**Background**

Builders of roll feeders, loaders and placement machines need a motor for short, fast moves with many starts and stops. The product is a sealed, fanless AC servo motor with a built-in absolute encoder. It runs from an existing 200 V class amplifier, which holds the overload protection and the stop circuit. The maker casts, machines and winds small motors. The winding shop has spindle winders but no needle winders.

**Goals**

- 1.5 kW at 3000 rpm (4.78 N m), 11.9 N m peak, 4500 rpm at most.
- At peak torque, bring a load of 0.0009 kg m² from rest to 3000 rpm within 35 ms.
- Report 16,384 positions a turn, and keep count of the turns while the supply is off.
- Bearing rating life of 15,000 hours at 3000 rpm under full shaft load.

**Constraints**

- Volume: 10,000 a year. A middle-priced product; cost matters, but not ahead of life.
- Mounting: 100 mm square flange, pilot 95 h7 and 3 high, four 9 mm holes on a 115 mm circle, for M8 bolts tightened from behind.
- Shaft: plain, 24 h6, ending 45 mm ahead of the mounting face, 40 mm usable.
- Shaft load: 686 N across, at the middle of the usable length, and 196 N along the shaft either way.
- Room: no more than 190 mm behind the mounting face. Connectors reach no more than 110 mm from the shaft's axis.
- Mass: no more than 5.5 kg.
- Current: 8.8 A rated, 23.4 A for a few seconds.
- Cables: existing plugs to MIL-DTL-5015, arrangements 22-23 for power and 20-29 for feedback. Feedback is serial, RS-422, with 5 V and a 3.6 V battery line.
- Environment: 0 to 40 °C, IP65. The shaft may run into an oil-filled gearbox.

The designer's answer:

Positions along the shaft (z) run from the mounting face toward the encoder.

**1. What the loads ask**

The bearings' centres lie at z = 11 and z = 132.5. The 686 N acts at z = -25, so the front bearing takes 686 × 157.5 / 121.5 = 889 N and the rear one 203 N. Short moves call for a slim rotor. The 190 mm limit must hold stator, bearings and encoder in line.

**2. Magnets and rotor diameter**

- Neodymium magnets turn in a stator of 41.6 bore and 75 length. Peak torque asks 11.9 / (2π × 0.0208² × 0.075) = 58 kPa of shear in the air gap.
- Ferrite, with about a third of the flux, would need a stack near 225 mm, which is over the length limit.
- A 50 mm bore would shorten the stack to 52 mm. It would also cut the slot depth from 16.3 to 12.1 mm within the same 90 mm stator, and raise the active part's inertia by (50 / 41.6)² = 1.44.
- Inertia is 0.66 for the shaft, 0.69 for the magnets, 0.39 for the cores and about 0.2 for rings and hub: 1.9 × 10⁻⁴ kg m² in all.
- Eight poles face twelve slots, which gives a cogging period of 15°. Two magnet rows offset by 7.5° oppose it.
- At 4500 rpm a 12.9 g magnet pulls outward with 0.0129 × 0.0179 × 471² = 51 N. It is bonded, then wrapped in aramid. From wrap to teeth there is 0.5 mm.

**3. A stator that spindle winders can serve**

- A one-piece lamination must be wound through its slot openings, which needs needle winders. Twelve loose teeth would have to be held true to the bore.
- Instead the teeth form one star, linked by bridges about 0.5 mm thick at the bore. Ready-wound bobbins slide on from outside, and a separate yoke closes round them. The bridges shunt some flux; that is the price.
- Each coil has 27 turns of 1.18 mm wire, four in series a phase. At 0.18 m a turn that is 19.5 m and 0.31 Ω. At 140 °C the three phases lose 3 × 8.8² × 0.455 = 106 W.
- Aramid paper 0.25 thick parts neighbouring coils, which stand 0.6 apart.
- Both laminations are stamped from 0.5 mm M400-50A with a bonding coat. Bobbins are moulded in PPS-GF40.

**4. Bearings and shaft**

- A front bearing small enough to pass the stator's bore, such as 25 × 37 × 7 at about 4.4 kN, would last some 670 hours. A 6005 at 11.2 kN gives 11,000.
- A 6006 at 13.2 kN gives (13.2 / 0.889)³ / 0.18 = 18,000 hours. Its 55 mm ring cannot pass the stator, so it enters from the front and a cap closes it in.
- The rear 6004 is the fixed bearing. If the front one were fixed, a 60 K rise would move the encoder by (23 - 12) × 10⁻⁶ × 121.5 × 60 = 0.08 mm, out of an optical gap of 0.5.
- The front bearing floats in 55 H7, and a wave washer preloads the pair with 100 N.
- The shaft is C45, with ground seats. Bending peaks in the relief behind the collar, 24.4 across: 203 N × 105.5 mm / 1,420 mm³ = 15 MPa. It bows about 0.006 mm between the bearings.

**5. Housing and sealing**

- Frame, flange and power box are one die casting in A380. An extruded barrel would need a separate flange and box, with two more joints to seal.
- The long core has 0.5° of draft. Turning then takes 0.25 mm a side at the stator bore's mouth and 1.05 at its inner end, where the remaining step locates the stack.
- Corner reliefs leave 8.7 mm from each mounting bolt's axis to the barrel, for a 13 mm head. Bracket and cover step in to an octagon, so a tool reaches the bolts from behind.
- Rear bracket, encoder cover and seal cap are die-cast too. Round seats are turned; outsides are painted.
- The FKM shaft seal has its sprung lip outward, against gearbox oil. Its 29.8 mm track runs at 7.0 m/s at 4500 rpm. The bearing passes over this track without scoring it, as its own seat is 30.
- O-rings seal cap, bracket and cover; flat gaskets seal the connectors.

**6. Encoder**

- A resolver sends analogue signals that the serial amplifier cannot read without a converter. A magnet on the shaft's end would sit in the motor's stray field. A 14-bit optical disc gives the 16,384 positions directly.
- The disc sits on a hub of 430 stainless steel, which grows with heat nearly as glass does. It has 0.2 mm of play, so that its track can be centred on the running shaft before bonding.
- A moulded base carries diode and lens below the disc, and the board above it.
- On battery the optics are off, and two magnetic latches count turns from a ring magnet. The latches, controller and line driver aren't in the model yet: the board needs places for them.

**7. Cables**

- Three 2 mm² leads end in a keyed plug, which passes a 15.4 × 5.2 window into a socket under the ring-shaped connection board. Earth has its own boss in the box.
- Leads have 60 to 90 mm of loop, so that the power receptacle hangs beside its box while the plug is pushed home.
- Feedback wires run in a separate cavity, to an eight-way plug.

**8. Making, at 10,000 a year**

- Die-cast and machined: frame, bracket, cover, cap.
- Stamped: laminations, bearing retainer (S355).
- Moulded: bobbins, encoder base.
- Wound: coils.
- Pressed and sintered: four identical rotor cores. Two are turned end for end to give the second row.
- Turned: shaft, encoder hub.
- Die-cut: phase papers, gaskets, labels.
- Etched: both boards.
- Bought: bearings, seals, magnets, optics, receptacles, keys, screws.

**9. Assembly**

1. Bake the lamination stacks, 0.1 to 0.6 under 75 mm, so that they enter the bobbins.
2. Wind the bobbins, slide them onto the star, close the warmed yoke, insert papers, solder the connection board and varnish.
3. Press the clocking pin into the frame. Bond the stator in over it, with the frame at 120 °C.
4. Build the rotor. Clamp the rear bearing in its bracket with the retainer, then press both onto the shaft.
5. Guide the rotor in from behind between press centres, so that the magnets never touch the teeth.
6. Fit front bearing, wave washer and sealed cap.
7. Fit encoder base, hub, disc, board and feedback plug. Close the cover, then fit feedback receptacle, phase plug, earth lead and power receptacle.
8. Store the rotor's pole angle in the encoder, test and label.

For service, the encoder opens from behind and the front bearing from the front. The stator is bonded in for life.

**10. Check against the brief**

- Rated 4.78 and peak 11.9 N m: to be tested. Estimates are 5.2 and 12.1 N m, so the peak has little margin. A field calculation at 23.4 A must confirm it first, or the stack must grow.
- 4500 rpm: to be tested. Induced voltage is about 5.2 / 8.8 / 1.73 × 471 = 161 V between lines with hot magnets, and more with cold ones. The winding's own voltage drop has still to be added, and the sum held against the amplifier's output.
- 35 ms: 0.00109 × 314 / 11.9 = 29 ms, to be tested with the peak torque.
- Positions, turn count and serial link: 16,384 by the disc, turns by the latches; to be tested once latches, controller and line driver have their places on the board.
- Shaft loads: met. Even tripled for the relief's notch, 15 MPa in bending makes 45, against some 250 that C45 bears in fatigue. The 196 N outward puts at most 65 N on each of the bearing retainer's three screws, which bear over 2 kN.
- Bearing life: met, 18,000 hours at the front against 15,000. The rear one, rated 9.4 kN, sees about 0.6 kN equivalent and lasts (9.4 / 0.6)³ / 0.18 = 21,000. Grease life when hot is to be tested.
- Flange, shaft, connectors: met, with pilot 95 h7 and 3 high, four 9 mm holes on 115, shaft 24 h6 with 40 of its 45 mm usable, and arrangements 22-23 and 20-29. The seal cap's nose, 53 across, stands 0.8 ahead of the pilot, so the machine needs a clear bore there. That stays open: the buyer has yet to confirm the bore, or cap and front bearing must move back 0.8.
- Length: met, 172.2 of 190 mm with labels. Connector reach: met, 96 of 110 mm.
- Mass: estimated at 5.0 kg, to be weighed.
- Current: to be tested. The phase connector is rated 20 A and the power receptacle 23 A, which covers the 8.8 A but not the 23.4 A for seconds. Both ratings are for steady current: at the peak the phase contacts make (23.4 / 20)² = 1.37 times their rated heat, though only for seconds, and at 8.8 A 0.19 times. Before release, the contacts of both must pass a heating test in a fully warm motor, at 23.4 A for the longest peak that the amplifier allows.
- IP65, gearbox oil and 40 °C: to be tested. The winding is expected near 140 °C, in a class F system that allows 155.
- Cost: not costed. Castings, magnets and encoder parts must be priced at this volume before tools are ordered.

Trade-offs: there is no winding thermistor, so protection rests on the amplifier. Its overload curve has yet to be matched to the winding, which has some 15 K in hand. The disc has no key, so a new encoder needs the pole angle measured again.

design.py (build123d, millimetres) builds the pieces and their assembly, and ends with product, the parts list, where each made piece names the folder of its shop programs. Its other words: bodies: what moves as one, the first standing still; joins: how the copies of a body hold; joints: a tree, each at 0 in the pose drawn; flexible: thin and springy; cables: drawn only; order: each copy with the way it comes from, and how far; show: about six seconds of the product at work; stands: false if it is held, hung or bolted down; mounted: what a wall, door or bench holds; in_place: wound, tied or threaded where it sits; yearly: how many are made in a year; spec: the ratings, loads, sizes and flows of such a product; drives: what moves each axis; tools: tool points with their payload; tolerances: datums, sizes and fits that matter, by piece. Part 1 of 3:

FILE: design.py
"""AC servo motor, 1.5 kW at 3000 rpm, 100 mm flange, with an absolute optical encoder.

Pieces on the motor's axis are built with that axis as Z: the mounting face is z = 0, the encoder lies toward +Z,
the receptacles toward -X and the crowned top toward +Y.
"""

import math
from functools import cache

from build123d import *


STOCK = 0.5  # on the machined faces of die castings
LEAD_IN = 0.5
DRAFT, CORE_DRAFT, LONG_DRAFT = 1.5, 3, 0.5

# Mounting flange, to the 100 mm servo standard: pilot 95 h7, four holes 9 on a circle of 115
FLANGE, FLANGE_T, FLANGE_DIAGONAL, FLANGE_R = 100, 10, 135, 4
PILOT_D, PILOT_H = 95, 3
MOUNT_CIRCLE, MOUNT_HOLE = 115, 9
FLANGE_POCKETS = [(5.2, 16, 102.8, (28, -28)), (4.8, 14, 102.4, (57, -57))]  # in the face: size, depth, circle, angles of opposite pairs
FLANGE_SLOT_W, FLANGE_SLOT_DEEP, FLANGE_SLOT_CIRCLE, FLANGE_SLOT_ARC = 2.8, 6, 99.8, 50  # round the pilot, at each corner

# Frame
FRAME_L = 118
SIDE, CROWN, CROWN_R = 50, 49.7, 140  # flat sides and crowned top, from the axis
RELIEF, RELIEF_R = 32, 8.5  # corner reliefs: each mounting bolt has a flat seat for an ISO 7089 M8 washer, 16 across
ROOT_R, EDGE_R, CORE_R = 0.7, 0.8, 1.5  # blends at the foot of a wall, on edges, and in the long core
GROOVE_FROM, GROOVE_W, GROOVE_PITCH, GROOVE_DRAFT = 18, 2.2, 4.2, 3
TOP_GROOVE_DEEP, SIDE_GROOVE_DEEP, SIDE_GROOVE_END, GROOVE_OVER_SCREWS = 3, 6, 101.5, 0.8
TOP_GROOVE, SIDE_GROOVE, PANEL_STEP = 20.2, 23.4, 0.2  # the innermost ones, from the middle of their face; the side panel between them
FRONT_WALL, FRONT_BOSS_D, FRONT_BOSS_END, RIB = 5, 64, 19.2, 3  # the boss stays 2.5 and more from the coil ends
FRONT_LIP_BORE, FRONT_LIP_GAP = 50, 0.5  # the lip keeps the front bearing off the coils when the rotor is drawn
CAP_RECESS_D, CAP_SCREW_CIRCLE, CAP_BOSS_D, CAP_BOSS_END = 84, 72, 8, 13

# Power box, for an MS3102A22-23P receptacle (MIL-DTL-5015, shell size 22)
POWER_Z, POWER_FACE, POWER_BOX_W = 96, 74, 41
POWER_BOX_ROOT, POWER_BOX_FRONT, POWER_BOX_REAR, POWER_BOX_BULGE = 67, 74, 117, 1.5
POWER_MOUTH, POWER_FLOOR, GUSSET = 35.5, 47.5, 3
WINDOW, WINDOW_R = (15.4, 5.2), 1  # in the box's floor, for the phase plug
CLOCK_PIN, CLOCK_PIN_TIP, CLOCK_PIN_Z, CLOCK_BOSS_D = (3, 6), 43.6, 98, 7  # ISO 2338; it clocks the stator
CLOCK_PIN_SEAT, CLOCK_LEAD_IN = CLOCK_PIN_TIP + CLOCK_PIN[1], 0.3
CLOCK_HOLE = CLOCK_PIN[0] - 0.02  # reamed under size, so that the m6 pin stays tight in the warm frame
REAR_POCKET_D, REAR_POCKET_CIRCLE, REAR_POCKET_ANGLE = 3.5, 99, 20.5
EARTH_Y, EARTH_Z, EARTH_SEAT, EARTH_BOSS_D, EARTH_WAY = -8.5, 88.5, 55, 8, 20

# Rear bracket
PLATE_END, PLATE_CROWN, BRACKET_END, SEAM, COVER_SEAM = 123.5, 49.3, 131.5, 0.6, 0.2  # a bevel toward the frame, a step toward the cover
OCTAGON_X, OCTAGON_Y, OCTAGON_DIAGONAL, OCTAGON_R = 42.5, 41.5, 49, 4  # from the axis, at the cover's seam
BLOCK_W, BLOCK_END = 38, 131
BLOCK_POCKET, BLOCK_POCKET_X = (3.6, 27), 45.6
BRACKET_SCREW_CIRCLE, BRACKET_SCREW_ANGLE, HEAD_POCKET = 104, 30, 10.4
SPIGOT_L, SPIGOT_BORE, BRACKET_ROOM_D, BRACKET_WALL = 4.5, 84, 82.5, 3
BRACKET_LEDGE = 121  # where its hollow narrows; the bracket stays 3 and more from live metal (IEC 60664-1, 4 kV)
REAR_BOSS_D, REAR_BOSS_END, SHOULDER_D, POST_D = 49, 141, 36, 7
RETAINER_CIRCLE, RETAINER_SEAT = 56, 133.5
BASE_CIRCLE, BASE_SCREW_ANGLES = 54, (60, 180, 290)  # uneven, so that the encoder base goes on one way only

# Encoder cover, for an MS3102A20-29P receptacle (MIL-DTL-5015, shell size 20)
LENGTH, COVER_FLANGE_END, COVER_DRAFT = 172, 144.5, 5
CUP_D, CUP_R, CUP_DRAFT, CUP_WALL = 79, 2, 1, 2.5
COVER_SCREW_CIRCLE, COVER_SCREW_ANGLE, NOTCH_FLOOR, NOTCH_W = 90, 40, 137.5, 10
SIGNAL_Z, SIGNAL_FACE, SIGNAL_BOX_W, SIGNAL_BOX_FRONT = 152.5, 60, 38, 133
BOX_HOLE_D, BOX_HOLE_X, BOX_HOLE_DEEP = 4, 47.5, 5
COVER_BORE, COVER_SPIGOT_L, SIGNAL_MOUTH = 74, 4.5, 29
COVER_POCKETS = [(6, 10, 86, (55.5, 145.5)), (4, 10, 83.5, (24, -24))]  # in the joint face, as those of the flange

# Receptacles: flange, hole square, thread, mouth, bore, rear barrel, pin
POWER_SHELL = dict(flange=41, holes=31.8, thread=34.9, nose=32.6, bore=30.4, barrel=28.5, pin=2.4, tip=19)  # 1 3/8-18 UNEF
SIGNAL_SHELL = dict(flange=38, holes=29.4, thread=31.8, nose=29.6, bore=27.2, barrel=25.4, pin=1.6, tip=13.5)  # 1 1/4-18 UNEF
SHELL_FLANGE_T, SHELL_L, SHELL_NOSE, SHELL_PITCH, SHELL_TURNS = 3, 18.2, 3, 25.4 / 18, 10
SHELL_R, SHELL_HOLE = 4, 3.2
SHELL_BACK, CUP_END, INSERT_FACE = 7.5, 11.5, 3.5  # from the flange's seat
POWER_PIN_RING, SIGNAL_PIN_RINGS = 7.7, (4.3, 9)
LUG_L, LUG_W, LUG_T, LUG_TUBE, LUG_BARREL = 14, 8, 1.6, 4.2, 7  # earth terminal
GASKET_T, GASKET_FITTED, GASKET_PLAY = 1, 0.8, 0.5

# Labels, left blank: width, length, place
LABEL_T, LABEL_R = 0.2, 0.8
RATING_LABEL, RATING_LABEL_Z = (26, 31), 65.5
APPROVAL_LABEL, APPROVAL_LABEL_X = (13.5, 38), -24.5
WARNING_LABEL = (26, 25)

# Stator: 12 slots, one coil a tooth
SLOTS, STATOR_D, STATOR_BORE, SHEET, SHEETS, STACK_FROM = 12, 90, 41.6, 0.5, 150, 27
STACK = SHEETS * SHEET
STACK_END, STACK_MIDDLE = STACK_FROM + STACK, STACK_FROM + STACK / 2
FIRST_TOOTH = 4.5  # degrees from +X: two coils' end leads then stand evenly beside the phase socket
TOOTH_W, SHOE_W, SHOE_BACK, BRIDGE, YOKE_FLAT, TOOTH_NOTCH = 6, 8, 22.6, 0.5, 38.9, 1
BOND_GAP, NOTCH_PLAY = 0.02, 0.05  # on round seats; on each flank of the yoke's notches
CLOCK_NOTCH_FLOOR = CLOCK_PIN_TIP - 0.2
BOBBIN_WALL, BOBBIN_END_WALL, BOBBIN_PLAY, BOBBIN_R = 0.9, 1, 0.1, 1.3
INNER_FLANGE_W, OUTER_FLANGE_W, BOBBIN_L = 11.8, 19.6, 86.2
POST_LIP, PEG_D, PEG_H, PEG = 0.9, 1.5, 3.8, (23.1, -1.8)  # the posts hold the coil's leads; the peg enters the board ahead of them
WIRE, ENAMELLED_WIRE, WIRE_PITCH = 1.18, 1.28, 1.3  # IEC 60317, grade 2 enamel at its largest
LAYERS = (range(0, 11), range(9, 0, -1), range(4, 11))  # the places of each layer's turns, from the bore outward
CROSSOVER = 1  # at the rear, the later turns pass so much higher, over the one that climbs to the second layer
PAPER_T, PAPER_FROM, PAPER_TO = 0.25, 21.5, 40.2  # phase insulation, from the bridge at the bore to the yoke
RING_D, RING_COPPER_D, RING_BORE, RING_Z, BOARD_T, LEAD_TIP = 80, 78, 42, 113.2, 1.6, 0.9  # connection board
COIL_HOLE, PEG_HOLE, PHASE_HOLE = 1.6, 1.7, 1.5

# Phase connector, under the connection board; its socket stays inside the bore of the bracket's spigot
PHASE_SOCKET, PHASE_SOCKET_FACE, PHASE_SOCKET_WALL, PHASE_SOCKET_DEEP = (13.5, 15.4, 5), 41, 0.6, 6
PHASE_PITCH, PHASE_PIN_D, PHASE_PIN_ROWS, PHASE_PLUG_END, PHASE_KEY = 4.5, 1.2, (29.5, 33), 50, 1
PHASE_Z = RING_Z - PHASE_SOCKET[2] / 2
LEAD_D = 2.6  # 2 mm2 in ETFE, 600 V, 150 C

# Rotor: 8 poles in two offset rows
POLES, ROW_OFFSET = 8, 7.5
CORE_FLATS, CORE_SEAT_D, CORES = 32, 25, 4
CORE_L = STACK / CORES
MAGNET_W, MAGNET_T, MAGNET_DOME, WRAP_T = 12.4, 4.1, 16, 0.2
ROTOR_KEY, HUB_KEY, HUB_KEY_Z = (4, 63, 2.5), (3, 8, 1.8), 145  # DIN 6885 A: width, length, depth in the shaft
SHAFT_D, SHAFT_OUT, SHAFT_USABLE, COLLAR_D = 24, 45, 40, 35  # output 24 h6
NECK_D, STUB_D, STUB_END, THREAD_D, THREAD_PITCH, SHAFT_END = 24.5, 10, 151.5, 8, 1.25, 166
THREAD_RELIEF, GRINDING_RELIEF, CENTRE_HOLES = (6.2, 2.5), (0.6, 2), (6.3, 3.5)
FRONT_BEARING, FRONT_BEARING_Z = (30, 55, 13), 4.5  # 6006
REAR_BEARING, REAR_BEARING_Z = (20, 42, 12), 126.5  # 6004
FRONT_BEARING_END, REAR_BEARING_END = FRONT_BEARING_Z + FRONT_BEARING[2], REAR_BEARING_Z + REAR_BEARING[2]
FRONT_BORE = FRONT_BEARING[1] + 0.02  # mid H7: the front bearing floats
FRONT_LIP = FRONT_BEARING_END + FRONT_LIP_GAP
RETAINER_FACE = REAR_BEARING_Z + 0.2  # even the narrowest rear bearing (ISO 492) stands proud of it, so that the retainer clamps the ring
RETAINER_T, RETAINER_D, RETAINER_BORE, RETAINER_LOBE = 3, 50, 36, 10

# Seals
SEAL, SEAL_TRACK_D = (30, 45, 7), 29.8  # the track lies 0.2 under the bearing's seat, so that the bearing passes without scoring it
CAP_D, CAP_NOSE_D, CAP_LIP, CAP_LIP_BORE, CAP_SPIGOT, CAP_COLLAR_D = 82, 53, 0.8, 40, 2.5, 47.6
CAP_NOSE = 3.8  # 1.2 behind the shaft's shoulder, on which a coupling or pulley seats
CAP_SCREW_HEAD = (6.72, 1.86)  # ISO 10642, M3
WAVE_WASHER = (48, 54.6, 0.6)
CORD, CORD_GROOVE_W, CORD_GROOVE_DEEP = 1.5, 2.1, 1.15  # O-rings
CAP_RING, BRACKET_RING, COVER_RING = 60, 87, 71  # their bores
SPIGOT_PLAY = 0.04

# Encoder
HUB_D, HUB_FLANGE_D, HUB_FLANGE_T, HUB_END = 25, 29, 2, 155
DISC_D, DISC_BORE, DISC_T, DISC_Z, TRACK_R = 48, 18, 1, 152, 21
DISC_PILOT = DISC_BORE - 0.2  # room to centre the code track on the running shaft before the adhesive sets
DISC_LAND_D, DISC_BOND = 21, 0.1  # the disc lies on a narrow land; beyond it is a bond line of elastic adhesive
TURN_MAGNET, TURN_MAGNET_Z, TURN_SENSOR_R = (20, 16, 2), 153.3, 14.5  # it works the turn counter's two latches
OPTICAL_GAP, MASK, SENSOR = 0.5, (4, 3, 0.5), (7, 5, 1)
BOARD_D, BOARD_BORE, BOARD_SCREW_CIRCLE, BOARD_HOLE, LED_HOLE = 66, 22, 58, 2.4, 0.8
BOARD_PEG_D, BOARD_PEG_HOLE, BOARD_PEG_ANGLES, PEG_RIB = 2, 2.1, (30, 240), 2.6  # on the screws' circle
BOARD_Z = DISC_Z + DISC_T + OPTICAL_GAP + MASK[2] + SENSOR[2]
BASE_D, BASE_WALL, BASE_BORE, BASE_SKIRT, BASE_POST_D, BASE_PLAY = 66, 2, 31, 2, 5.6, 0.1
LED_D, LED_FLANGE_D, LED_H, LED_CHIP, LED_Z, LED_LEG, LED_PITCH, LED_LEG_R = 3, 3.8, 2, 0.8, 144.5, 0.5, 2.54, 28
LENS_D, LENS_T, LENS_EDGE, LENS_BACK_FOCUS, LENS_APERTURE, LENS_HOLDER_D = 6.5, 2.6, 0.8, 3.5, 5.6, 9  # the beam covers the whole mask
LENS_Z = LED_Z + LED_CHIP + LENS_BACK_FOCUS
SOCKET_X, SOCKET, SOCKET_WAYS, SOCKET_PITCH, PLUG_OUT = -25, (4.1, 13.3, 4.3), 8, 1.25, 2.5  # JST GH, side entry

# Tapped holes: tap drill, pitch, clearance hole
THREADS = {3: (2.5, 0.5, 3.4), 4: (3.3, 0.7, 4.5), 5: (4.2, 0.8, 5.5)}
# Their depths: full thread, drilled
CAP_TAP, BRACKET_TAP, SHELL_TAP, EARTH_TAP, COVER_TAP, BASE_TAP = (8.5, 10), (12, 14.5), (6.5, 8), (7.4, 9), (9.5, 11.2), (7, 8.5)


def polar(radius, angle):
    return radius * math.cos(math.radians(angle)), radius * math.sin(math.radians(angle))


def circle_of(diameter, count, start):
    return [polar(diameter / 2, start + 360 / count * k) for k in range(count)]


def square_of(side):
    return [(x * side / 2, y * side / 2) for x, y in ((1, 1), (-1, 1), (-1, -1), (1, -1))]


def swung(place, angle):
    """(x, y) after a turn about Z."""
    return polar(math.hypot(*place), math.degrees(math.atan2(place[1], place[0])) + angle)


def lean(depth, angle):
    """How far a wall of that depth leans at that draft."""
    return depth * math.tan(math.radians(angle))


def level(z):
    return Plane.XY.offset(z)


def side_plane(x, z):
    """A plane on the receptacles' side, x from the axis: its normal points outward, its own x toward the encoder."""
    return Plane(origin=(-x, 0, z), x_dir=(0, 0, 1), z_dir=(-1, 0, 0))


MOUNT_HOLES = circle_of(MOUNT_CIRCLE, 4, 45)
CAP_SCREWS = circle_of(CAP_SCREW_CIRCLE, 4, 45)
BRACKET_SCREWS = [polar(BRACKET_SCREW_CIRCLE / 2, side + way * BRACKET_SCREW_ANGLE) for side in (0, 180) for way in (1, -1)]
COVER_SCREWS = circle_of(COVER_SCREW_CIRCLE, 4, COVER_SCREW_ANGLE)
RETAINER_SCREWS = circle_of(RETAINER_CIRCLE, 3, 0)
BASE_SCREWS = [polar(BASE_CIRCLE / 2, angle) for angle in BASE_SCREW_ANGLES]
BOARD_SCREWS = circle_of(BOARD_SCREW_CIRCLE, 3, 90)
BOARD_PEGS = [polar(BOARD_SCREW_CIRCLE / 2, angle) for angle in BOARD_PEG_ANGLES]
BOX_HOLES = [(-BOX_HOLE_X, way * SIGNAL_SHELL["holes"] / 2) for way in (1, -1)]
TOOTH_ANGLES = [FIRST_TOOTH + 360 / SLOTS * k for k in range(SLOTS)]
PHASE_HOLES = [(-PHASE_PIN_ROWS[k % 2], (1 - k) * PHASE_PITCH) for k in range(3)]  # U, V, W
POWER_PLANE, SIGNAL_PLANE, WINDOW_PLANE = side_plane(POWER_FACE, POWER_Z), side_plane(SIGNAL_FACE, SIGNAL_Z), side_plane(POWER_FLOOR, PHASE_Z)
CLOCK_PLANE = side_plane(CLOCK_PIN_SEAT, CLOCK_PIN_Z)


def turned(*outline):
    """A body of revolution about Z, from (diameter, z) points."""
    with BuildPart() as body:
        with BuildSketch(Plane.XZ):
            Polygon(*[(d / 2, z) for d, z in outline], align=None)
        revolve(axis=Axis.Z)
    return body.part


def tapped_hole(size, depths):
    """A blind tapped hole down from z = 0, with the drill's point."""
    drill, (thread, drilled) = THREADS[size][0], depths
    return turned((0, 0), (size, 0), (size, -thread), (drill, -thread), (drill, -drilled), (0, -drilled - lean(drill / 2, 20)))


def cored_pockets(pockets, face):
    """Round pockets that lighten a casting's thick corners, from a machined face toward +Z."""
    with BuildPart() as cores:
        for size, depth, circle, angles in pockets:
            with BuildSketch(level(face - STOCK)):
                with Locations(*[place for angle in angles for place in circle_of(circle, 2, angle)]):
                    Circle(size / 2)
            extrude(amount=depth + STOCK, taper=CORE_DRAFT)
    return cores.part


def root_blend(wall, floor, z, draft):
    """The blend round the foot of a wall that rises from z, as far as it lies on the floor; wall and floor are outlines."""
    with BuildPart() as blend:
        with BuildSketch(level(z - ROOT_R)):
            add(wall)
        extrude(amount=3 * ROOT_R, taper=draft)
        with BuildSketch(level(z - 0.02)):
            Circle(FLANGE)
        extrude(amount=-ROOT_R)
        fillet(blend.faces().filter_by(Axis.Z).sort_by(Axis.Z)[1].inner_wires()[0].edges(), ROOT_R)
        with BuildSketch(level(z - ROOT_R / 2)):
            add(floor)
        extrude(amount=2 * ROOT_R, mode=Mode.INTERSECT)
    return blend.part


def mouth_outline(across, holes):
    """The opening behind a receptacle: an octagon that leaves metal round each screw."""
    diagonal = holes * math.sqrt(2) - 6.2
    with BuildSketch() as mouth:
        Rectangle(across, across)
        Rectangle(diagonal, diagonal, rotation=45, mode=Mode.INTERSECT)
        fillet(mouth.vertices(), 3)
    return mouth.sketch


# ---------------------------------------------------------------- Frame


def crowned_outline(side, crown):
    with BuildSketch() as outline:
        Rectangle(2 * side, 2 * FLANGE)
        for way in (1, -1):
            with Locations((0, way * (crown - CROWN_R))):
                Circle(CROWN_R, mode=Mode.INTERSECT)
    return outline.sketch


def corner_reliefs(inner, start, end, draft, radius=RELIEF_R):
    """The four corners that the barrel lacks; they begin at inner and open toward the rear."""
    size = FLANGE / 2
    with BuildPart() as reliefs:
        with BuildSketch(level(end)):
            with Locations(square_of(2 * (inner - lean(end - start, draft)) + size)):
                RectangleRounded(size, size, radius + lean(end - start, draft))
        extrude(amount=start - end, taper=draft)
    return reliefs.part


def flange_outline(inset=0.0):
    with BuildSketch() as outline:
        Rectangle(FLANGE - 2 * inset, FLANGE - 2 * inset)
        Circle(FLANGE_DIAGONAL / 2 - inset, mode=Mode.INTERSECT)
        fillet(outline.vertices(), FLANGE_R - inset)
    return outline.sketch


def barrel_blend():
    """It runs along the crowns and round the corner reliefs, on the back of the flange."""
    with BuildSketch() as barrel:
        add(crowned_outline(SIDE + 5, CROWN - 0.05))
        with Locations(square_of(2 * RELIEF - 0.1 + FLANGE)):
            RectangleRounded(FLANGE, FLANGE, RELIEF_R, mode=Mode.SUBTRACT)
        fillet([v for v in barrel.vertices() if math.hypot(v.X, v.Y) > FLANGE / 2 + 4], EDGE_R)
    return root_blend(barrel.sketch, flange_outline(EDGE_R + 0.1), FLANGE_T, 0)


def crown_height(x):
    return CROWN - CROWN_R + math.sqrt(CROWN_R**2 - x**2)


def cooling_grooves():
    """Three along each edge of top and underside, two along each edge of the sides, with a sunk panel between those."""
    run_out = FRAME_L + 10
    tops = [way * (TOP_GROOVE + k * GROOVE_PITCH) for way in (1, -1) for k in range(3)]
    sides = [way * (SIDE_GROOVE + k * GROOVE_PITCH) for way in (1, -1) for k in range(2)]
    on_top = [Plane((x, way * crown_height(x), 0), (0, 0, 1), (0, way, 0)) for way in (1, -1) for x in tops]
    on_sides = [Plane((way * SIDE, y, 0), (0, 0, 1), (way, 0, 0)) for way in (1, -1) for y in sides]
    with BuildPart() as grooves:
        for places, end, deep in ((on_top, run_out, TOP_GROOVE_DEEP), (on_sides, SIDE_GROOVE_END, SIDE_GROOVE_DEEP),
                                  (on_sides, run_out, GROOVE_OVER_SCREWS)):
            with BuildSketch(*[place.offset(1) for place in places]):
                with Locations((GROOVE_FROM, 0)):
                    RectangleRounded(end - GROOVE_FROM, GROOVE_W + 2 * lean(1, GROOVE_DRAFT), 0.8, align=(Align.MIN, Align.CENTER))
            extrude(amount=-deep - 1, taper=GROOVE_DRAFT)
        with BuildSketch(side_plane(SIDE + 1, POWER_BOX_ROOT)):  # wider beside the power box, to thin its corners
            with GridLocations(0, 2 * SIDE_GROOVE - GROOVE_W / 2 - 0.6, 1, 2):
                RectangleRounded(SIDE_GROOVE_END - POWER_BOX_ROOT - 1, GROOVE_W + 0.6, 0.8, align=(Align.MIN, Align.CENTER))
        extrude(amount=-SIDE_GROOVE_DEEP - 0.5, taper=GROOVE_DRAFT)
        with Locations(*[(way * (SIDE + 0.5 - PANEL_STEP), 0, GROOVE_FROM + 0.8) for way in (1, -1)]):
            Box(1, 2 * SIDE_GROOVE, FRAME_L, align=(Align.CENTER, Align.CENTER, Align.MIN))
    return grooves.part


def power_box():
    root, face = SIDE - 1, POWER_FACE + STOCK
    with BuildPart() as box:
        with BuildSketch(Plane.XZ):
            with BuildLine():
                wall = Polyline((-face, POWER_BOX_FRONT), (-face, POWER_BOX_REAR), (-root, POWER_BOX_REAR + lean(face - root, 1)),
                                (-root, POWER_BOX_ROOT))
                SagittaArc(wall @ 1, wall @ 0, POWER_BOX_BULGE)
            make_face()
        extrude(amount=POWER_BOX_W, both=True)
        with BuildSketch(Plane.XY):
            Polygon(*[(-x, way * (POWER_BOX_W / 2 + lean(face - x, 1))) for x, way in ((0, -1), (face + 1, -1), (face + 1, 1), (0, 1))], align=None)
        extrude(amount=FRAME_L, mode=Mode.INTERSECT)
        fillet([e for e in box.edges() if e.bounding_box().size.X > 10], 1)
    return box.part


def gusset_hollow():
    """The box's slope toward the flange is two gussets, with this hollow between them."""
    with BuildPart() as hollow:
        with BuildSketch(side_plane(POWER_FACE + 1, POWER_BOX_FRONT + 0.2)):
            RectangleRounded(POWER_BOX_FRONT - POWER_BOX_ROOT + 2, POWER_BOX_W - 2 * GUSSET, 2, align=(Align.MAX, Align.CENTER))
        extrude(amount=POWER_FLOOR - POWER_FACE - 6, taper=1)
        Cylinder(POWER_FLOOR, 2 * FRAME_L, mode=Mode.SUBTRACT)
    return hollow.part


def power_room():
    """What the slide cores out of the power box: the mouth, less two bosses, and the window for the phase plug."""
    with BuildPart() as room:
        with BuildSketch(POWER_PLANE.offset(STOCK)):
            add(mouth_outline(POWER_MOUTH, POWER_SHELL["holes"]))
        extrude(amount=POWER_FLOOR - POWER_FACE - 5, taper=1)
        Cylinder(POWER_FLOOR, 2 * FRAME_L, mode=Mode.SUBTRACT)
        with BuildSketch(side_plane(EARTH_SEAT, EARTH_Z)):
            with Locations((0, EARTH_Y)):
                Circle(EARTH_BOSS_D / 2)
        extrude(amount=POWER_FLOOR - EARTH_SEAT - 4, taper=-2, mode=Mode.SUBTRACT)
        with BuildSketch(CLOCK_PLANE):
            Circle(CLOCK_BOSS_D / 2)
        extrude(amount=POWER_FLOOR - CLOCK_PIN_SEAT - 1, taper=-CORE_DRAFT, mode=Mode.SUBTRACT)
        with BuildSketch(WINDOW_PLANE):
            RectangleRounded(*WINDOW, WINDOW_R, rotation=90)
        extrude(amount=-5, taper=DRAFT)
    return room.part


def frame_room():
    """What the long core leaves free: the stator's room, round the front bearing's boss and its ribs."""
    mouth, depth = STATOR_D - STOCK, FRAME_L + STOCK - FRONT_WALL
    boss = FRONT_BOSS_END - FRONT_WALL
    with BuildPart() as room:
        with BuildSketch(level(FRAME_L + STOCK)):
            Circle(mouth / 2)
        extrude(amount=-depth, taper=LONG_DRAFT)
        with BuildSketch(level(FRONT_WALL)):
            Circle(FRONT_BOSS_D / 2)
        extrude(amount=boss, taper=CORE_DRAFT, mode=Mode.SUBTRACT)
        fillet(room.edges().group_by(Axis.Z)[0], CORE_R)
        with BuildSketch(level(FRONT_WALL - 1)):
            with PolarLocations((CAP_SCREW_CIRCLE - CAP_BOSS_D / 2) / 2, 4, 45):
                SlotCenterToCenter(CAP_BOSS_D / 2, CAP_BOSS_D + 1)
        extrude(amount=CAP_BOSS_END - FRONT_WALL + 1, taper=CORE_DRAFT, mode=Mode.SUBTRACT)
        with BuildSketch(level(FRONT_WALL - 1)):
            with PolarLocations((CAP_SCREW_CIRCLE + STATOR_D) / 4, 4, 45):
                Rectangle((STATOR_D - CAP_SCREW_CIRCLE) / 2, RIB + 1)
        extrude(amount=CAP_BOSS_END - FRONT_WALL, taper=CORE_DRAFT, mode=Mode.SUBTRACT)
        with BuildSketch(level(FRAME_L + STOCK)):  # leads for the bracket's screws
            with Locations(BRACKET_SCREWS):
                Circle(THREADS[5][0] / 2 - STOCK / 2)
        extrude(amount=-BRACKET_TAP[0], taper=2)
        with BuildSketch(level(FRAME_L + STOCK)):  # pockets in the thick corners behind the power box
            with Locations(*[polar(REAR_POCKET_CIRCLE / 2, 180 + way * REAR_POCKET_ANGLE) for way in (1, -1)]):
                Circle(REAR_POCKET_D / 2)
        extrude(amount=-2.5 * REAR_POCKET_D, taper=CORE_DRAFT)
    return room.part


FRAME_PARTING = FLANGE_T - EDGE_R - 0.2  # under the flange's rounded edge


def flange_cores():
    """What the die's front half cores out: the bearing's bore up to its lip, the mounting holes and the pockets."""
    mouth, step = FRONT_BORE - STOCK, FRONT_LIP - STOCK
    with BuildPart() as cores:
        add(turned((0, -STOCK), (mouth, -STOCK), (mouth - 2 * lean(FRONT_LIP, 2), step), (FRONT_LIP_BORE + 0.2, step),
                   (FRONT_LIP_BORE, FRONT_BOSS_END), (0, FRONT_BOSS_END)))
        with BuildSketch(level(-STOCK)):
            with Locations(MOUNT_HOLES):
                Circle(MOUNT_HOLE / 2 - STOCK / 2)
        extrude(amount=FLANGE_T + STOCK, taper=CORE_DRAFT)
        add(cored_pockets(FLANGE_POCKETS, 0))
    return cores.part


@cache
def frame_casting():
    end = FRAME_L + STOCK
    with BuildPart() as frame:
        # Barrel
        with BuildSketch(level(FRAME_PARTING)):
            add(crowned_outline(SIDE, CROWN))
        extrude(amount=end - FRAME_PARTING)
        add(corner_reliefs(RELIEF, FRAME_PARTING, end + 1, LONG_DRAFT), mode=Mode.SUBTRACT)
        fillet([e for e in frame.edges() if e.bounding_box().size.Z > FRAME_L / 2 and math.hypot(e.center().X, e.center().Y) > FLANGE / 2 + 4],
               EDGE_R)
        add(cooling_grooves(), mode=Mode.SUBTRACT)
        # Flange and pilot
        with BuildPart() as flange:
            with BuildSketch(level(FRAME_PARTING)) as plate:
                add(flange_outline())
            extrude(amount=FLANGE_T - FRAME_PARTING)
            fillet(flange.edges().group_by(Axis.Z)[-1], EDGE_R)
            extrude(plate.sketch, amount=-FRAME_PARTING - STOCK, taper=DRAFT)
        add(barrel_blend())
        add(turned((CAP_RECESS_D - 2 * STOCK - 0.4, 0), (CAP_RECESS_D - 2 * STOCK, -PILOT_H - STOCK), (PILOT_D + 2 * STOCK, -PILOT_H - STOCK),
                   (PILOT_D + 2 * STOCK + 0.3, 0)))
        add(power_box())
        # Cores
        add(frame_room(), mode=Mode.SUBTRACT)
        add(power_room(), mode=Mode.SUBTRACT)
        add(gusset_hollow(), mode=Mode.SUBTRACT)
        add(flange_cores(), mode=Mode.SUBTRACT)
        with BuildSketch(level(-STOCK)):
            with PolarLocations(0, 4, 45):
                SlotArc(CenterArc((0, 0), FLANGE_SLOT_CIRCLE / 2, -FLANGE_SLOT_ARC / 2, FLANGE_SLOT_ARC, mode=Mode.PRIVATE), FLANGE_SLOT_W)
        extrude(amount=FLANGE_SLOT_DEEP + STOCK, taper=CORE_DRAFT, mode=Mode.SUBTRACT)
    return frame.part


@cache
def make_frame():
    bearing, far = FRONT_BORE, 2 * FLANGE
    with BuildPart() as frame:
        add(frame_casting())
        # Mounting face, pilot, the cap's seat, and the bearing's bore down to its lip
        add(turned((far, 0), (PILOT_D, 0), (PILOT_D, LEAD_IN - PILOT_H), (PILOT_D - 2 * LEAD_IN, -PILOT_H), (CAP_RECESS_D, -PILOT_H),
                   (CAP_RECESS_D, 0), (bearing + 2 * LEAD_IN, 0), (bearing, LEAD_IN), (bearing, FRONT_LIP), (0, FRONT_LIP),
                   (0, -10), (far, -10)), mode=Mode.SUBTRACT)
        groove = CAP_RING + CORD
        add(turned((groove - CORD_GROOVE_W, 0), (groove + CORD_GROOVE_W, 0), (groove + CORD_GROOVE_W, CORD_GROOVE_DEEP),
                   (groove - CORD_GROOVE_W, CORD_GROOVE_DEEP)), mode=Mode.SUBTRACT)
        # Rear face and the stator's seat, with a lead-in for the O-ring
        add(turned((0, STACK_FROM), (STATOR_D, STACK_FROM), (STATOR_D, FRAME_L - 1), (STATOR_D + 0.8, FRAME_L), (far, FRAME_L), (far, FRAME_L + 1),
                   (0, FRAME_L + 1)), mode=Mode.SUBTRACT)
        with Locations(MOUNT_HOLES):
            Cylinder(MOUNT_HOLE / 2, 2 * FLANGE_T, mode=Mode.SUBTRACT)
        with Locations(*[Location((x, y, 0), (180, 0, 0)) for x, y in CAP_SCREWS]):
            add(tapped_hole(3, CAP_TAP), mode=Mode.SUBTRACT)
        with Locations(*[(x, y, FRAME_L) for x, y in BRACKET_SCREWS]):
            add(tapped_hole(5, BRACKET_TAP), mode=Mode.SUBTRACT)
        # The receptacle's seat, the earth screw and the clocking pin's hole
        with BuildSketch(POWER_PLANE):
            Rectangle(FLANGE, FLANGE)
        extrude(amount=1, mode=Mode.SUBTRACT)
        with Locations(POWER_PLANE), Locations(square_of(POWER_SHELL["holes"])):
            add(tapped_hole(3, SHELL_TAP), mode=Mode.SUBTRACT)
        with Locations(side_plane(EARTH_SEAT, EARTH_Z)), Locations((0, EARTH_Y)):
            add(tapped_hole(4, EARTH_TAP), mode=Mode.SUBTRACT)
        with Locations(CLOCK_PLANE):
            CounterSinkHole(CLOCK_HOLE / 2, CLOCK_PIN[0] / 2 + CLOCK_LEAD_IN, CLOCK_PIN[1], counter_sink_angle=90)
    return frame.part


# ---------------------------------------------------------------- Rear bracket


def octagon(grow=0.0):
    """The outline that bracket and cover share at their seam."""
    with BuildSketch() as outline:
        Rectangle(2 * (OCTAGON_X + grow), 2 * (OCTAGON_Y + grow))
        Rectangle(2 * (OCTAGON_DIAGONAL + grow), 2 * (OCTAGON_DIAGONAL + grow), rotation=45, mode=Mode.INTERSECT)
        fillet(outline.vertices(), OCTAGON_R + grow)
    return outline.sketch


def bracket_room():
    """The hollow toward the stator, round the bearing's boss and the retainer's seat."""
    floor, nose = BRACKET_END - BRACKET_WALL, FRAME_L - SPIGOT_L - STOCK
    seat, bore = RETAINER_FACE - STOCK, REAR_BEARING[1] - STOCK
    with BuildPart() as room:
        with BuildSketch(level(BRACKET_LEDGE)) as hollow:
            Circle(BRACKET_ROOM_D / 2)
            Rectangle(FLANGE, 2 * OCTAGON_Y - BRACKET_WALL - 1, mode=Mode.INTERSECT)
            fillet(hollow.vertices(), 10)
        extrude(amount=floor - BRACKET_LEDGE, taper=CORE_DRAFT)
        fillet(room.edges().group_by(Axis.Z)[-1], 1)
        add(turned((0, seat), (RETAINER_CIRCLE + POST_D + 1, seat), (RETAINER_CIRCLE + 2 * POST_D - 1, floor), (0, floor)), mode=Mode.SUBTRACT)
        add(turned((0, nose), (SPIGOT_BORE + 0.4, nose), (SPIGOT_BORE - 0.4, BRACKET_LEDGE), (bore, BRACKET_LEDGE),
                   (bore, seat), (bore - 1, REAR_BEARING_END - STOCK), (SHOULDER_D - STOCK, REAR_BEARING_END - STOCK),
                   (SHOULDER_D - 2 * STOCK, REAR_BOSS_END + STOCK), (0, REAR_BOSS_END + STOCK)))
    return room.part


@cache
def bracket_casting():
    parting, face, back = FRAME_L + SEAM, FRAME_L - STOCK, BRACKET_END + STOCK
    relief = RELIEF - lean(FRAME_L - FLANGE_T, LONG_DRAFT) + 0.3
    with BuildPart() as bracket:
        # Plate, to the frame's outline, with a bevel at the seam
        with BuildSketch(level(parting)) as plate:
            add(crowned_outline(SIDE, PLATE_CROWN))
            with Locations(square_of(2 * relief + FLANGE)):
                RectangleRounded(FLANGE, FLANGE, RELIEF_R, mode=Mode.SUBTRACT)
            fillet([v for v in plate.vertices() if math.hypot(v.X, v.Y) > FLANGE / 2 + 4], 2 * EDGE_R)
        extrude(amount=PLATE_END - parting, taper=2)
        fillet(bracket.edges().group_by(Axis.Z)[-1], 0.6)
        plate_top = Pos(0, 0, -PLATE_END) * bracket.faces().sort_by(Axis.Z)[-1]
        extrude(plate.sketch, amount=face - parting, taper=40)
        # Octagon and side blocks, less room for the screws' heads
        with BuildPart() as step:
            with BuildSketch(level(parting)):
                add(octagon(COVER_SEAM + lean(BRACKET_END - parting, DRAFT)))
            extrude(amount=back - parting, taper=DRAFT)
            with BuildSketch(level(parting)):
                RectangleRounded(FLANGE, BLOCK_W + 0.8, 1.2)
            extrude(amount=BLOCK_END - parting, taper=2)
            fillet([e for e in step.edges() if abs(e.center().Z - BLOCK_END) < 0.01 and abs(e.center().X) > OCTAGON_X + 1], 0.6)
            add(root_blend(octagon(COVER_SEAM + lean(BRACKET_END - PLATE_END, DRAFT)), plate_top, PLATE_END, DRAFT))
            with BuildSketch(level(back + 1)):
                with Locations(BRACKET_SCREWS):
                    Circle(HEAD_POCKET / 2)
            extrude(amount=PLATE_END - back - 1, taper=2, mode=Mode.SUBTRACT)
            with BuildSketch(level(back)):
                with GridLocations(2 * BLOCK_POCKET_X, 0, 2, 1):
                    RectangleRounded(*BLOCK_POCKET, 1.2)
            extrude(amount=PLATE_END - back, taper=CORE_DRAFT, mode=Mode.SUBTRACT)
        # Spigots, bearing boss and screw posts
        nose, tail, top = FRAME_L - SPIGOT_L - STOCK, BRACKET_END + COVER_SPIGOT_L + STOCK, REAR_BOSS_END + STOCK
        add(turned((0, nose), (STATOR_D + STOCK, nose), (STATOR_D + 2 * STOCK, face), (0, face)))
        add(turned((COVER_BORE + 2 * STOCK, back), (COVER_BORE + STOCK, tail), (COVER_BORE - 6, tail), (COVER_BORE - 6.6, back)))
        with BuildSketch(level(back)):
            Circle(REAR_BOSS_D / 2 + 0.3)
            with Locations(BASE_SCREWS):
                Circle(POST_D / 2 + 0.3)
        extrude(amount=top - back, taper=2)
        with BuildSketch(level(back)):
            with Locations(RETAINER_SCREWS):
                Circle(POST_D / 2 + 0.3)
        extrude(amount=RETAINER_SEAT - back, taper=CORE_DRAFT)
        add(bracket_room(), mode=Mode.SUBTRACT)
    return bracket.part


def spigot_outline(diameter, root, way, length):
    """(diameter, z) points of a spigot with an O-ring groove, from its root to its nose."""
    floor, near = diameter - 2 * CORD_GROOVE_DEEP, (length - CORD_GROOVE_W) / 2
    d = diameter - SPIGOT_PLAY
    points = [(d, 0), (d, near), (floor, near), (floor, near + CORD_GROOVE_W), (d, near + CORD_GROOVE_W), (d, length - LEAD_IN),
              (d - 2 * LEAD_IN, length)]
    return [(across, root + way * along) for across, along in points]


@cache
def make_rear_bracket():
    bearing, far, nose, tail = REAR_BEARING[1], 2 * FLANGE, FRAME_L - SPIGOT_L, BRACKET_END + COVER_SPIGOT_L
    with BuildPart() as bracket:
        add(bracket_casting())
        # Toward the frame: face, spigot, the retainer's seat, bearing bore and shoulder
        add(turned((far, FRAME_L), *spigot_outline(STATOR_D, FRAME_L, -1, SPIGOT_L), (0, nose), (0, nose - 1), (far, nose - 1)), mode=Mode.SUBTRACT)
        add(turned((0, nose), (RETAINER_CIRCLE + 2 * POST_D, nose), (RETAINER_CIRCLE + 2 * POST_D, RETAINER_FACE),
                   (bearing + 2 * LEAD_IN, RETAINER_FACE), (bearing, RETAINER_FACE + LEAD_IN), (bearing, REAR_BEARING_END),
                   (SHOULDER_D, REAR_BEARING_END), (SHOULDER_D, REAR_BOSS_END + 1), (0, REAR_BOSS_END + 1)), mode=Mode.SUBTRACT)
        # Toward the cover: face, spigot and the encoder's seat
        add(turned((far, BRACKET_END), *spigot_outline(COVER_BORE, BRACKET_END, 1, COVER_SPIGOT_L), (COVER_BORE - 8, tail),
                   (COVER_BORE - 8, REAR_BOSS_END), (SHOULDER_D + 2 * LEAD_IN, REAR_BOSS_END), (SHOULDER_D, REAR_BOSS_END - LEAD_IN),
                   (SHOULDER_D, REAR_BOSS_END + 1), (far, REAR_BOSS_END + 1)), mode=Mode.SUBTRACT)
        with Locations(*[(x, y, PLATE_END) for x, y in BRACKET_SCREWS]):
            Cylinder(THREADS[5][2] / 2, 20, mode=Mode.SUBTRACT)
        with Locations(*[(x, y, RETAINER_SEAT) for x, y in RETAINER_SCREWS]):
            Cylinder(THREADS[3][2] / 2, 20, mode=Mode.SUBTRACT)
        with Locations(*[(x, y, BRACKET_END) for x, y in COVER_SCREWS]):
            add(tapped_hole(4, COVER_TAP), mode=Mode.SUBTRACT)
        with Locations(*[(x, y, REAR_BOSS_END) for x, y in BASE_SCREWS]):
            add(tapped_hole(3, BASE_TAP), mode=Mode.SUBTRACT)
    return bracket.part


# ---------------------------------------------------------------- Encoder cover


def cover_room():
    mouth, depth = BRACKET_END - STOCK, LENGTH - CUP_WALL - BRACKET_END + STOCK
    with BuildPart() as room:
        with BuildSketch(level(mouth)):
            Circle(COVER_BORE / 2 - STOCK / 2)
        extrude(amount=depth, taper=1.6)
        fillet(room.edges().sort_by(Axis.Z)[-1], 1.5)
    return room.part


def signal_room():
    """What the slide cores out of the cover's box, through to the cup."""
    with BuildPart() as room:
        with BuildSketch(SIGNAL_PLANE):
            add(mouth_outline(SIGNAL_MOUTH, SIGNAL_SHELL["holes"]))
        extrude(amount=COVER_BORE / 2 - 6 - SIGNAL_FACE, taper=DRAFT)
    return room.part


@cache
def cover_casting():
    face = BRACKET_END - STOCK
    with BuildPart() as cover:
        # Flange, with a notch for each screw
        with BuildSketch(level(face)):
            add(octagon(lean(STOCK, DRAFT)))
        extrude(amount=NOTCH_FLOOR - face, taper=DRAFT)
        extrude(cover.faces().sort_by(Axis.Z)[-1], amount=COVER_FLANGE_END - NOTCH_FLOOR, taper=COVER_DRAFT)
        fillet(cover.edges().group_by(Axis.Z)[-1], EDGE_R)
        flange_top = Pos(0, 0, -COVER_FLANGE_END) * cover.faces().sort_by(Axis.Z)[-1]
        with BuildSketch(mode=Mode.PRIVATE) as cup:
            Circle(CUP_D / 2 - 0.02)
        add(root_blend(cup.sketch, flange_top, COVER_FLANGE_END, CUP_DRAFT))
        with BuildSketch(level(COVER_FLANGE_END + 1)):
            with PolarLocations(COVER_SCREW_CIRCLE / 2 + NOTCH_W / 2, 4, COVER_SCREW_ANGLE):
                SlotCenterToCenter(NOTCH_W, NOTCH_W + 0.6)
        extrude(amount=NOTCH_FLOOR - COVER_FLANGE_END - 1, taper=CORE_DRAFT, mode=Mode.SUBTRACT)
        # Cup
        with BuildSketch(level(COVER_FLANGE_END)):
            Circle(CUP_D / 2)
        extrude(amount=LENGTH - COVER_FLANGE_END, taper=CUP_DRAFT)
        fillet(cover.edges().sort_by(Axis.Z)[-1], CUP_R)
        # Box for the feedback receptacle
        with BuildPart() as box:
            with BuildSketch(Plane.YZ.offset(-SIGNAL_FACE)):
                with Locations((0, (SIGNAL_BOX_FRONT + LENGTH) / 2)):
                    Trapezoid(SIGNAL_BOX_W + 2 * lean(LENGTH - SIGNAL_BOX_FRONT, CUP_DRAFT), LENGTH - SIGNAL_BOX_FRONT, 90 - CUP_DRAFT)
            extrude(amount=SIGNAL_FACE - CUP_D / 3)
            fillet(box.edges().filter_by(Axis.X).group_by(Axis.Z)[-1], 1)
        with BuildSketch(level(LENGTH)):
            with Locations(BOX_HOLES):
                Circle(BOX_HOLE_D / 2)
        extrude(amount=-BOX_HOLE_DEEP, taper=CORE_DRAFT, mode=Mode.SUBTRACT)
        add(cored_pockets(COVER_POCKETS, BRACKET_END), mode=Mode.SUBTRACT)
        add(cover_room(), mode=Mode.SUBTRACT)
        add(signal_room(), mode=Mode.SUBTRACT)
    return cover.part


@cache
def make_encoder_cover():
    far, seat = 2 * FLANGE, BRACKET_END + COVER_SPIGOT_L + 1
    with BuildPart() as cover:
        add(cover_casting())
        # Face and the bore for the bracket's spigot, with a lead-in for the O-ring
        add(turned((0, BRACKET_END - 1), (far, BRACKET_END - 1), (far, BRACKET_END), (COVER_BORE + 0.8, BRACKET_END), (COVER_BORE, BRACKET_END + 1),
                   (COVER_BORE, seat), (0, seat)), mode=Mode.SUBTRACT)
        with Locations(*[(x, y, BRACKET_END) for x, y in COVER_SCREWS]):
            Cylinder(THREADS[4][2] / 2, 20, mode=Mode.SUBTRACT)
        with Locations(SIGNAL_PLANE), Locations(square_of(SIGNAL_SHELL["holes"])):
            add(tapped_hole(3, SHELL_TAP), mode=Mode.SUBTRACT)
    return cover.part


# ---------------------------------------------------------------- Receptacles, gaskets, labels and screws


def receptacle_shell(shell):
    """An MS3102 box receptacle's shell, on the seat of its flange."""
    mouth, root = SHELL_FLANGE_T + SHELL_L, shell["thread"] - 1.5
    first = mouth - SHELL_NOSE - SHELL_TURNS * SHELL_PITCH  # the coupling thread is drawn as rings
    thread = [(d, first + (k + part) * SHELL_PITCH) for k in range(SHELL_TURNS)
              for d, part in ((root, 0.1), (shell["thread"], 0.42), (shell["thread"], 0.58), (root, 0.9))]
    with BuildPart() as body:
        with BuildSketch():
            RectangleRounded(shell["flange"], shell["flange"], SHELL_R)
            with Locations(square_of(shell["holes"])):
                Circle(SHELL_HOLE / 2, mode=Mode.SUBTRACT)
        extrude(amount=SHELL_FLANGE_T)
        add(turned((0, -SHELL_BACK), (shell["barrel"], -SHELL_BACK), (shell["barrel"], 1), (root, 1), *thread,
                   (shell["nose"], mouth - SHELL_NOSE + 0.3), (shell["nose"], mouth - 0.3), (shell["nose"] - 0.6, mouth), (0, mouth)))
        add(turned((0, -SHELL_BACK), (shell["barrel"] - 3, -SHELL_BACK), (shell["barrel"] - 3, INSERT_FACE), (shell["bore"], INSERT_FACE),
                   (shell["bore"], mouth), (0, mouth)), mode=Mode.SUBTRACT)
        with Locations((-shell["bore"] / 2, 0, INSERT_FACE)):  # the key that clocks the plug
            Box(2, 2, mouth - INSERT_FACE - 1.5, align=(Align.CENTER, Align.CENTER, Align.MIN))
    return body.part


POWER_PINS = [polar(POWER_PIN_RING, 180 - 360 / 7 * k) for k in range(7)] + [(0, 0)]  # A to H
SIGNAL_PINS = [*[polar(SIGNAL_PIN_RINGS[1], 180 - 360 / 12 * (k + 0.5)) for k in range(12)],  # A to M
               *circle_of(2 * SIGNAL_PIN_RINGS[0], 5, 180)]  # N to T


def receptacle_insert(shell, pins):
    with BuildPart() as insert:
        with BuildSketch(level(-SHELL_BACK)):
            Circle(shell["barrel"] / 2 - 1.5)
            with Locations(pins):
                Circle(shell["pin"] / 2, mode=Mode.SUBTRACT)
        extrude(amount=SHELL_BACK + INSERT_FACE)
    return insert.part


def receptacle_pin(shell):
    """A round-nosed contact with a solder cup behind the insert."""
    d, tip = shell["pin"], shell["tip"]
    with BuildPart() as pin:
        add(turned((0, -SHELL_BACK - 1), (d, -SHELL_BACK - 1), (d, -CUP_END), (d + 0.8, -CUP_END), (d + 0.8, -SHELL_BACK), (d, -SHELL_BACK),
                   (d, tip), (0, tip)))
        fillet(pin.edges().sort_by(Axis.Z)[-1], 0.4 * d)
    return pin.part


def make_power_shell():
    return receptacle_shell(POWER_SHELL)


def make_power_insert():
    return receptacle_insert(POWER_SHELL, POWER_PINS)


def make_power_pin():
    return receptacle_pin(POWER_SHELL)


def make_feedback_shell():
    return receptacle_shell(SIGNAL_SHELL)


def make_feedback_insert():
    return receptacle_insert(SIGNAL_SHELL, SIGNAL_PINS)


def make_feedback_pin():
    return receptacle_pin(SIGNAL_SHELL)


def gasket(shell):
    with BuildPart() as sheet:
        with BuildSketch():
            RectangleRounded(shell["flange"], shell["flange"], SHELL_R)
            Circle((shell["barrel"] + GASKET_PLAY) / 2, mode=Mode.SUBTRACT)
            with Locations(square_of(shell["holes"])):
                Circle(SHELL_HOLE / 2, mode=Mode.SUBTRACT)
        extrude(amount=GASKET_T)
    return sheet.part


def make_power_gasket():
    return gasket(POWER_SHELL)


def make_feedback_gasket():
    return gasket(SIGNAL_SHELL)


def flat_label(size):
    with BuildPart() as label:
        with BuildSketch():
            RectangleRounded(*size, LABEL_R)
        extrude(amount=LABEL_T)
    return label.part


def make_approval_label():
    return flat_label(APPROVAL_LABEL)


def make_warning_label():
    return flat_label(WARNING_LABEL)


def make_rating_label():
    """It lies on the frame's crown."""
    with BuildPart() as label:
        with BuildSketch(Plane.XZ):
            with Locations((0, -CROWN_R)):
                Circle(CROWN_R + LABEL_T)
                Circle(CROWN_R, mode=Mode.SUBTRACT)
        extrude(amount=RATING_LABEL[1], both=True)
        with BuildSketch():
            RectangleRounded(*RATING_LABEL, LABEL_R)
        extrude(amount=2, both=True, mode=Mode.INTERSECT)
    return label.part


def screw(size, length, head, washers=(), recess="socket", sunk=False):
    """A screw under its bearing face at z = 0. head: diameter, height; washers: diameter and thickness of the captive ones."""
    with BuildPart() as body:
        add(turned((0, -length), (size - 0.6, -length), (size, 0.3 - length), (size, 0), (0, 0)) if not sunk else
            turned((0, -length), (size - 0.6, -length), (size, 0.3 - length), (size, -head[1]), (head[0], 0), (0, 0)))
        top = 0
        if not sunk:
            for d, high in (*washers, head):
                with Locations((0, 0, top)):
                    Cylinder(d / 2, high, align=(Align.CENTER, Align.CENTER, Align.MIN))
                top += high
            fillet(body.edges().sort_by(Axis.Z)[-1], 0.1 * size if recess == "socket" else 0.55 * head[1])
        with BuildSketch(level(top)):
            if recess == "socket":
                RegularPolygon({3: 2 if sunk else 2.5, 4: 3, 5: 4}[size] / 2, 6, major_radius=False)
            else:
                Rectangle(size, 0.25 * size)
                Rectangle(0.25 * size, size)
        extrude(amount=-0.55 * head[1], mode=Mode.SUBTRACT)
    return body.part


SHELL_WASHERS, COVER_WASHERS, EARTH_WASHERS = ((6.4, 0.5), (5.8, 0.7)), ((8, 0.8), (7.4, 0.9)), ((7.6, 0.9),)


def make_bracket_screw():
    return screw(5, 16, (8.5, 5))


def make_cover_screw():
    return screw(4, 16 - sum(t for _, t in COVER_WASHERS), (7, 4), COVER_WASHERS)

def make_receptacle_screw():
    return screw(3, 10 - sum(t for _, t in SHELL_WASHERS), (5.4, 2.2), SHELL_WASHERS, "cross")


def make_earth_screw():
    return screw(4, 8 - sum(t for _, t in EARTH_WASHERS), (8, 3.1), EARTH_WASHERS, "cross")


def make_cap_screw():
    return screw(3, 10, CAP_SCREW_HEAD, sunk=True)


def make_retainer_screw():
    return screw(3, 10, (5.5, 3))


def make_base_screw():
    return screw(3, 8, (5.5, 3))


def make_board_screw():
    return screw(2.2, 6.5, (4.2, 1.8), recess="cross")


def make_clocking_pin():
    with BuildPart() as pin:
        Cylinder(CLOCK_PIN[0] / 2, CLOCK_PIN[1], align=(Align.CENTER, Align.CENTER, Align.MIN))
        chamfer(pin.edges().filter_by(GeomType.CIRCLE), 0.3)
    return pin.part


def make_earth_terminal():
    with BuildPart() as lug:
        with BuildSketch():
            Circle(LUG_W / 2)
            Rectangle(LUG_L - LUG_BARREL + 1, 0.8 * LUG_TUBE, align=(Align.MIN, Align.CENTER))
            Circle(2.15, mode=Mode.SUBTRACT)
        extrude(amount=LUG_T)
        with BuildSketch(Plane.YZ.offset(LUG_L)):
            with Locations((0, LUG_TUBE / 2 + 0.1)):
                Circle(LUG_TUBE / 2)
        extrude(amount=-LUG_BARREL)
        with BuildSketch(Plane.YZ.offset(LUG_L)):
            with Locations((0, LUG_TUBE / 2 + 0.1)):
                Circle(1.3)
        extrude(amount=1.5 - LUG_BARREL, mode=Mode.SUBTRACT)
    return lug.part


# ---------------------------------------------------------------- Stator


def round_the_axis(points, count):
    """One sector's points, repeated evenly round Z."""
    return [swung(place, 360 / count * k) for k in range(count) for place in points]


def tooth_outline():
    """The star of teeth, which thin bridges link at the bore."""
    tip, bridge = YOKE_FLAT + TOOTH_NOTCH, polar(STATOR_BORE / 2 + BRIDGE, 180 / SLOTS - 2.5)
    half = [(tip, TOOTH_W / 2), (SHOE_BACK, TOOTH_W / 2), (SHOE_BACK, SHOE_W / 2), bridge]
    return round_the_axis([(x, -y) for x, y in half[::-1]] + half, SLOTS)


def yoke_outline():
    """The yoke's inside: twelve flats, each with a notch for its tooth."""
    half = [(YOKE_FLAT + TOOTH_NOTCH + BOND_GAP, TOOTH_W / 2 + NOTCH_PLAY), (YOKE_FLAT, TOOTH_W / 2 + NOTCH_PLAY)]
    return round_the_axis([(x, -y) for x, y in half[::-1]] + half + [(YOKE_FLAT, lean(YOKE_FLAT, 180 / SLOTS))], SLOTS)


def make_tooth_lamination():
    with BuildPart() as sheet:
        with BuildSketch():
            Polygon(*tooth_outline(), align=None)
            Circle(STATOR_BORE / 2, mode=Mode.SUBTRACT)
        extrude(amount=SHEET)
    return sheet.part


CLOCK_NOTCH_W, CLOCK_NOTCH_ANGLE = CLOCK_PIN[0] + 2 * NOTCH_PLAY, 180 - FIRST_TOOTH


def make_yoke_lamination():
    """The notch in its rim lines up the stack, and slides over the frame's clocking pin."""
    with BuildPart() as sheet:
        with BuildSketch():
            Circle(STATOR_D / 2 - BOND_GAP)
            Polygon(*yoke_outline(), align=None, mode=Mode.SUBTRACT)
            with PolarLocations(CLOCK_NOTCH_FLOOR, 1, CLOCK_NOTCH_ANGLE):
                Rectangle(CLOCK_PIN[1], CLOCK_NOTCH_W, align=(Align.MIN, Align.CENTER), mode=Mode.SUBTRACT)
        extrude(amount=SHEET)
    return sheet.part


BOBBIN_FROM, BOBBIN_TO = SHOE_BACK + BOBBIN_PLAY, YOKE_FLAT - BOBBIN_PLAY
BOBBIN_MIDDLE = (BOBBIN_FROM + BOBBIN_TO) / 2
BOBBIN_WINDOW = (TOOTH_W + 2 * BOBBIN_PLAY, STACK + 2 * BOBBIN_PLAY)
BOBBIN_CORE = (BOBBIN_WINDOW[0] + 2 * BOBBIN_WALL, BOBBIN_WINDOW[1] + 2 * BOBBIN_END_WALL)


def bobbin_window(end):
    """Half of the tooth's window, from the bobbin's middle to that end. It fits the stack on all four sides."""
    with BuildPart() as window:
        with BuildSketch(Plane.YZ.offset(BOBBIN_MIDDLE)):
            RectangleRounded(*BOBBIN_WINDOW, 0.3)
        extrude(amount=end - BOBBIN_MIDDLE, taper=-LONG_DRAFT)
    return window.part


def bobbin_flange(face, way, width):
    """A flange that is flat toward the iron and thins toward its long edges."""
    thin = BOBBIN_WALL - lean(width, LONG_DRAFT + 0.05)
    with BuildPart() as flange:
        with BuildSketch(Plane.YZ.offset(face)):
            RectangleRounded(width, BOBBIN_L, 0.5)
        extrude(amount=way * 2 * BOBBIN_WALL)
        with BuildSketch():
            Polygon(*[(face + way * x, y) for x, y in ((-1, -width), (thin, -width), (BOBBIN_WALL, 0), (thin, width), (-1, width))][::way],
                    align=None)
        extrude(amount=STACK, both=True, mode=Mode.INTERSECT)
    return flange.part


def lead_post(lead, face, way):
    """The section of a post that stands on a flange, with a groove toward the winding that grips a lead."""
    (x, y), grip = lead, WIRE_PITCH / 2
    with BuildSketch() as post:
        with Locations(((face + x + way * grip) / 2, y)):
            Rectangle(abs(x - face) + grip, 2 * (grip + POST_LIP))
        with Locations((x + way * grip, y)):
            SlotCenterToCenter(2 * grip, 2 * grip, mode=Mode.SUBTRACT)
    return post.sketch


def make_bobbin():
    """For the tooth along +X; z = 0 is the stack's middle. Its posts hold the coil's leads and carry the connection board."""
    start, end, seat = coil_legs()[0], coil_legs()[-1], RING_Z - STACK_MIDDLE
    with BuildPart() as bobbin:
        with BuildSketch(Plane.YZ.offset(BOBBIN_FROM)):
            RectangleRounded(*BOBBIN_CORE, BOBBIN_R)
        extrude(amount=BOBBIN_TO - BOBBIN_FROM)
        add(bobbin_flange(BOBBIN_FROM, 1, INNER_FLANGE_W))
        add(bobbin_flange(BOBBIN_TO, -1, OUTER_FLANGE_W))
        with BuildSketch(level(BOBBIN_L / 2)):
            add(lead_post(start, BOBBIN_FROM, 1))
            add(lead_post(end, BOBBIN_TO, -1))
            with Locations(PEG):
                Rectangle(PEG_D + 0.2, 2 * (PEG[1] - start[1] - WIRE_PITCH))
        extrude(amount=seat - BOBBIN_L / 2)
        with Locations(PEG):
            add(turned((0, seat), (PEG_D, seat), (PEG_D, seat + PEG_H - 1), (PEG_D / 2, seat + PEG_H), (0, seat + PEG_H)))
        for end in (BOBBIN_FROM, BOBBIN_TO):
            add(bobbin_window(end), mode=Mode.SUBTRACT)
    return bobbin.part


def coil_legs():
    """(x, y) of each straight run beside the tooth, in the order of winding; each layer lies in the hollows of the one below."""
    first_x, first_y = BOBBIN_FROM + BOBBIN_WALL + WIRE_PITCH / 2, (BOBBIN_CORE[0] + WIRE_PITCH) / 2
    return [(first_x + (place + layer % 2 / 2) * WIRE_PITCH, way * (first_y + layer * polar(WIRE_PITCH, 60)[1]))
            for layer, places in enumerate(LAYERS) for place in places for way in (-1, 1)]


def coil_path():
    """The wire's centre line, from lead to lead, as corners with their radii. The turns step on, and cross the layer below, at the rear."""
    legs, tip = coil_legs(), RING_Z + BOARD_T + LEAD_TIP - STACK_MIDDLE
    layers = [layer for layer, places in enumerate(LAYERS) for _ in range(2 * len(places))]
    corners = [(Vector(*legs[0], tip), 0)]
    for k, layer in enumerate(layers[1:]):
        rise = layer * WIRE_PITCH + CROSSOVER * (layers[k] > 0) if k % 2 else layer * polar(WIRE_PITCH, 60)[1]
        z = (1 if k % 2 else -1) * ((BOBBIN_CORE[1] + WIRE_PITCH) / 2 + rise)
        radius = BOBBIN_R + WIRE_PITCH / 2 + layers[k] * WIRE_PITCH / 2
        corners += [(Vector(*leg, z), radius) for leg in legs[k:k + 2]]
    return [*corners, (Vector(*legs[-1], tip), 0)]
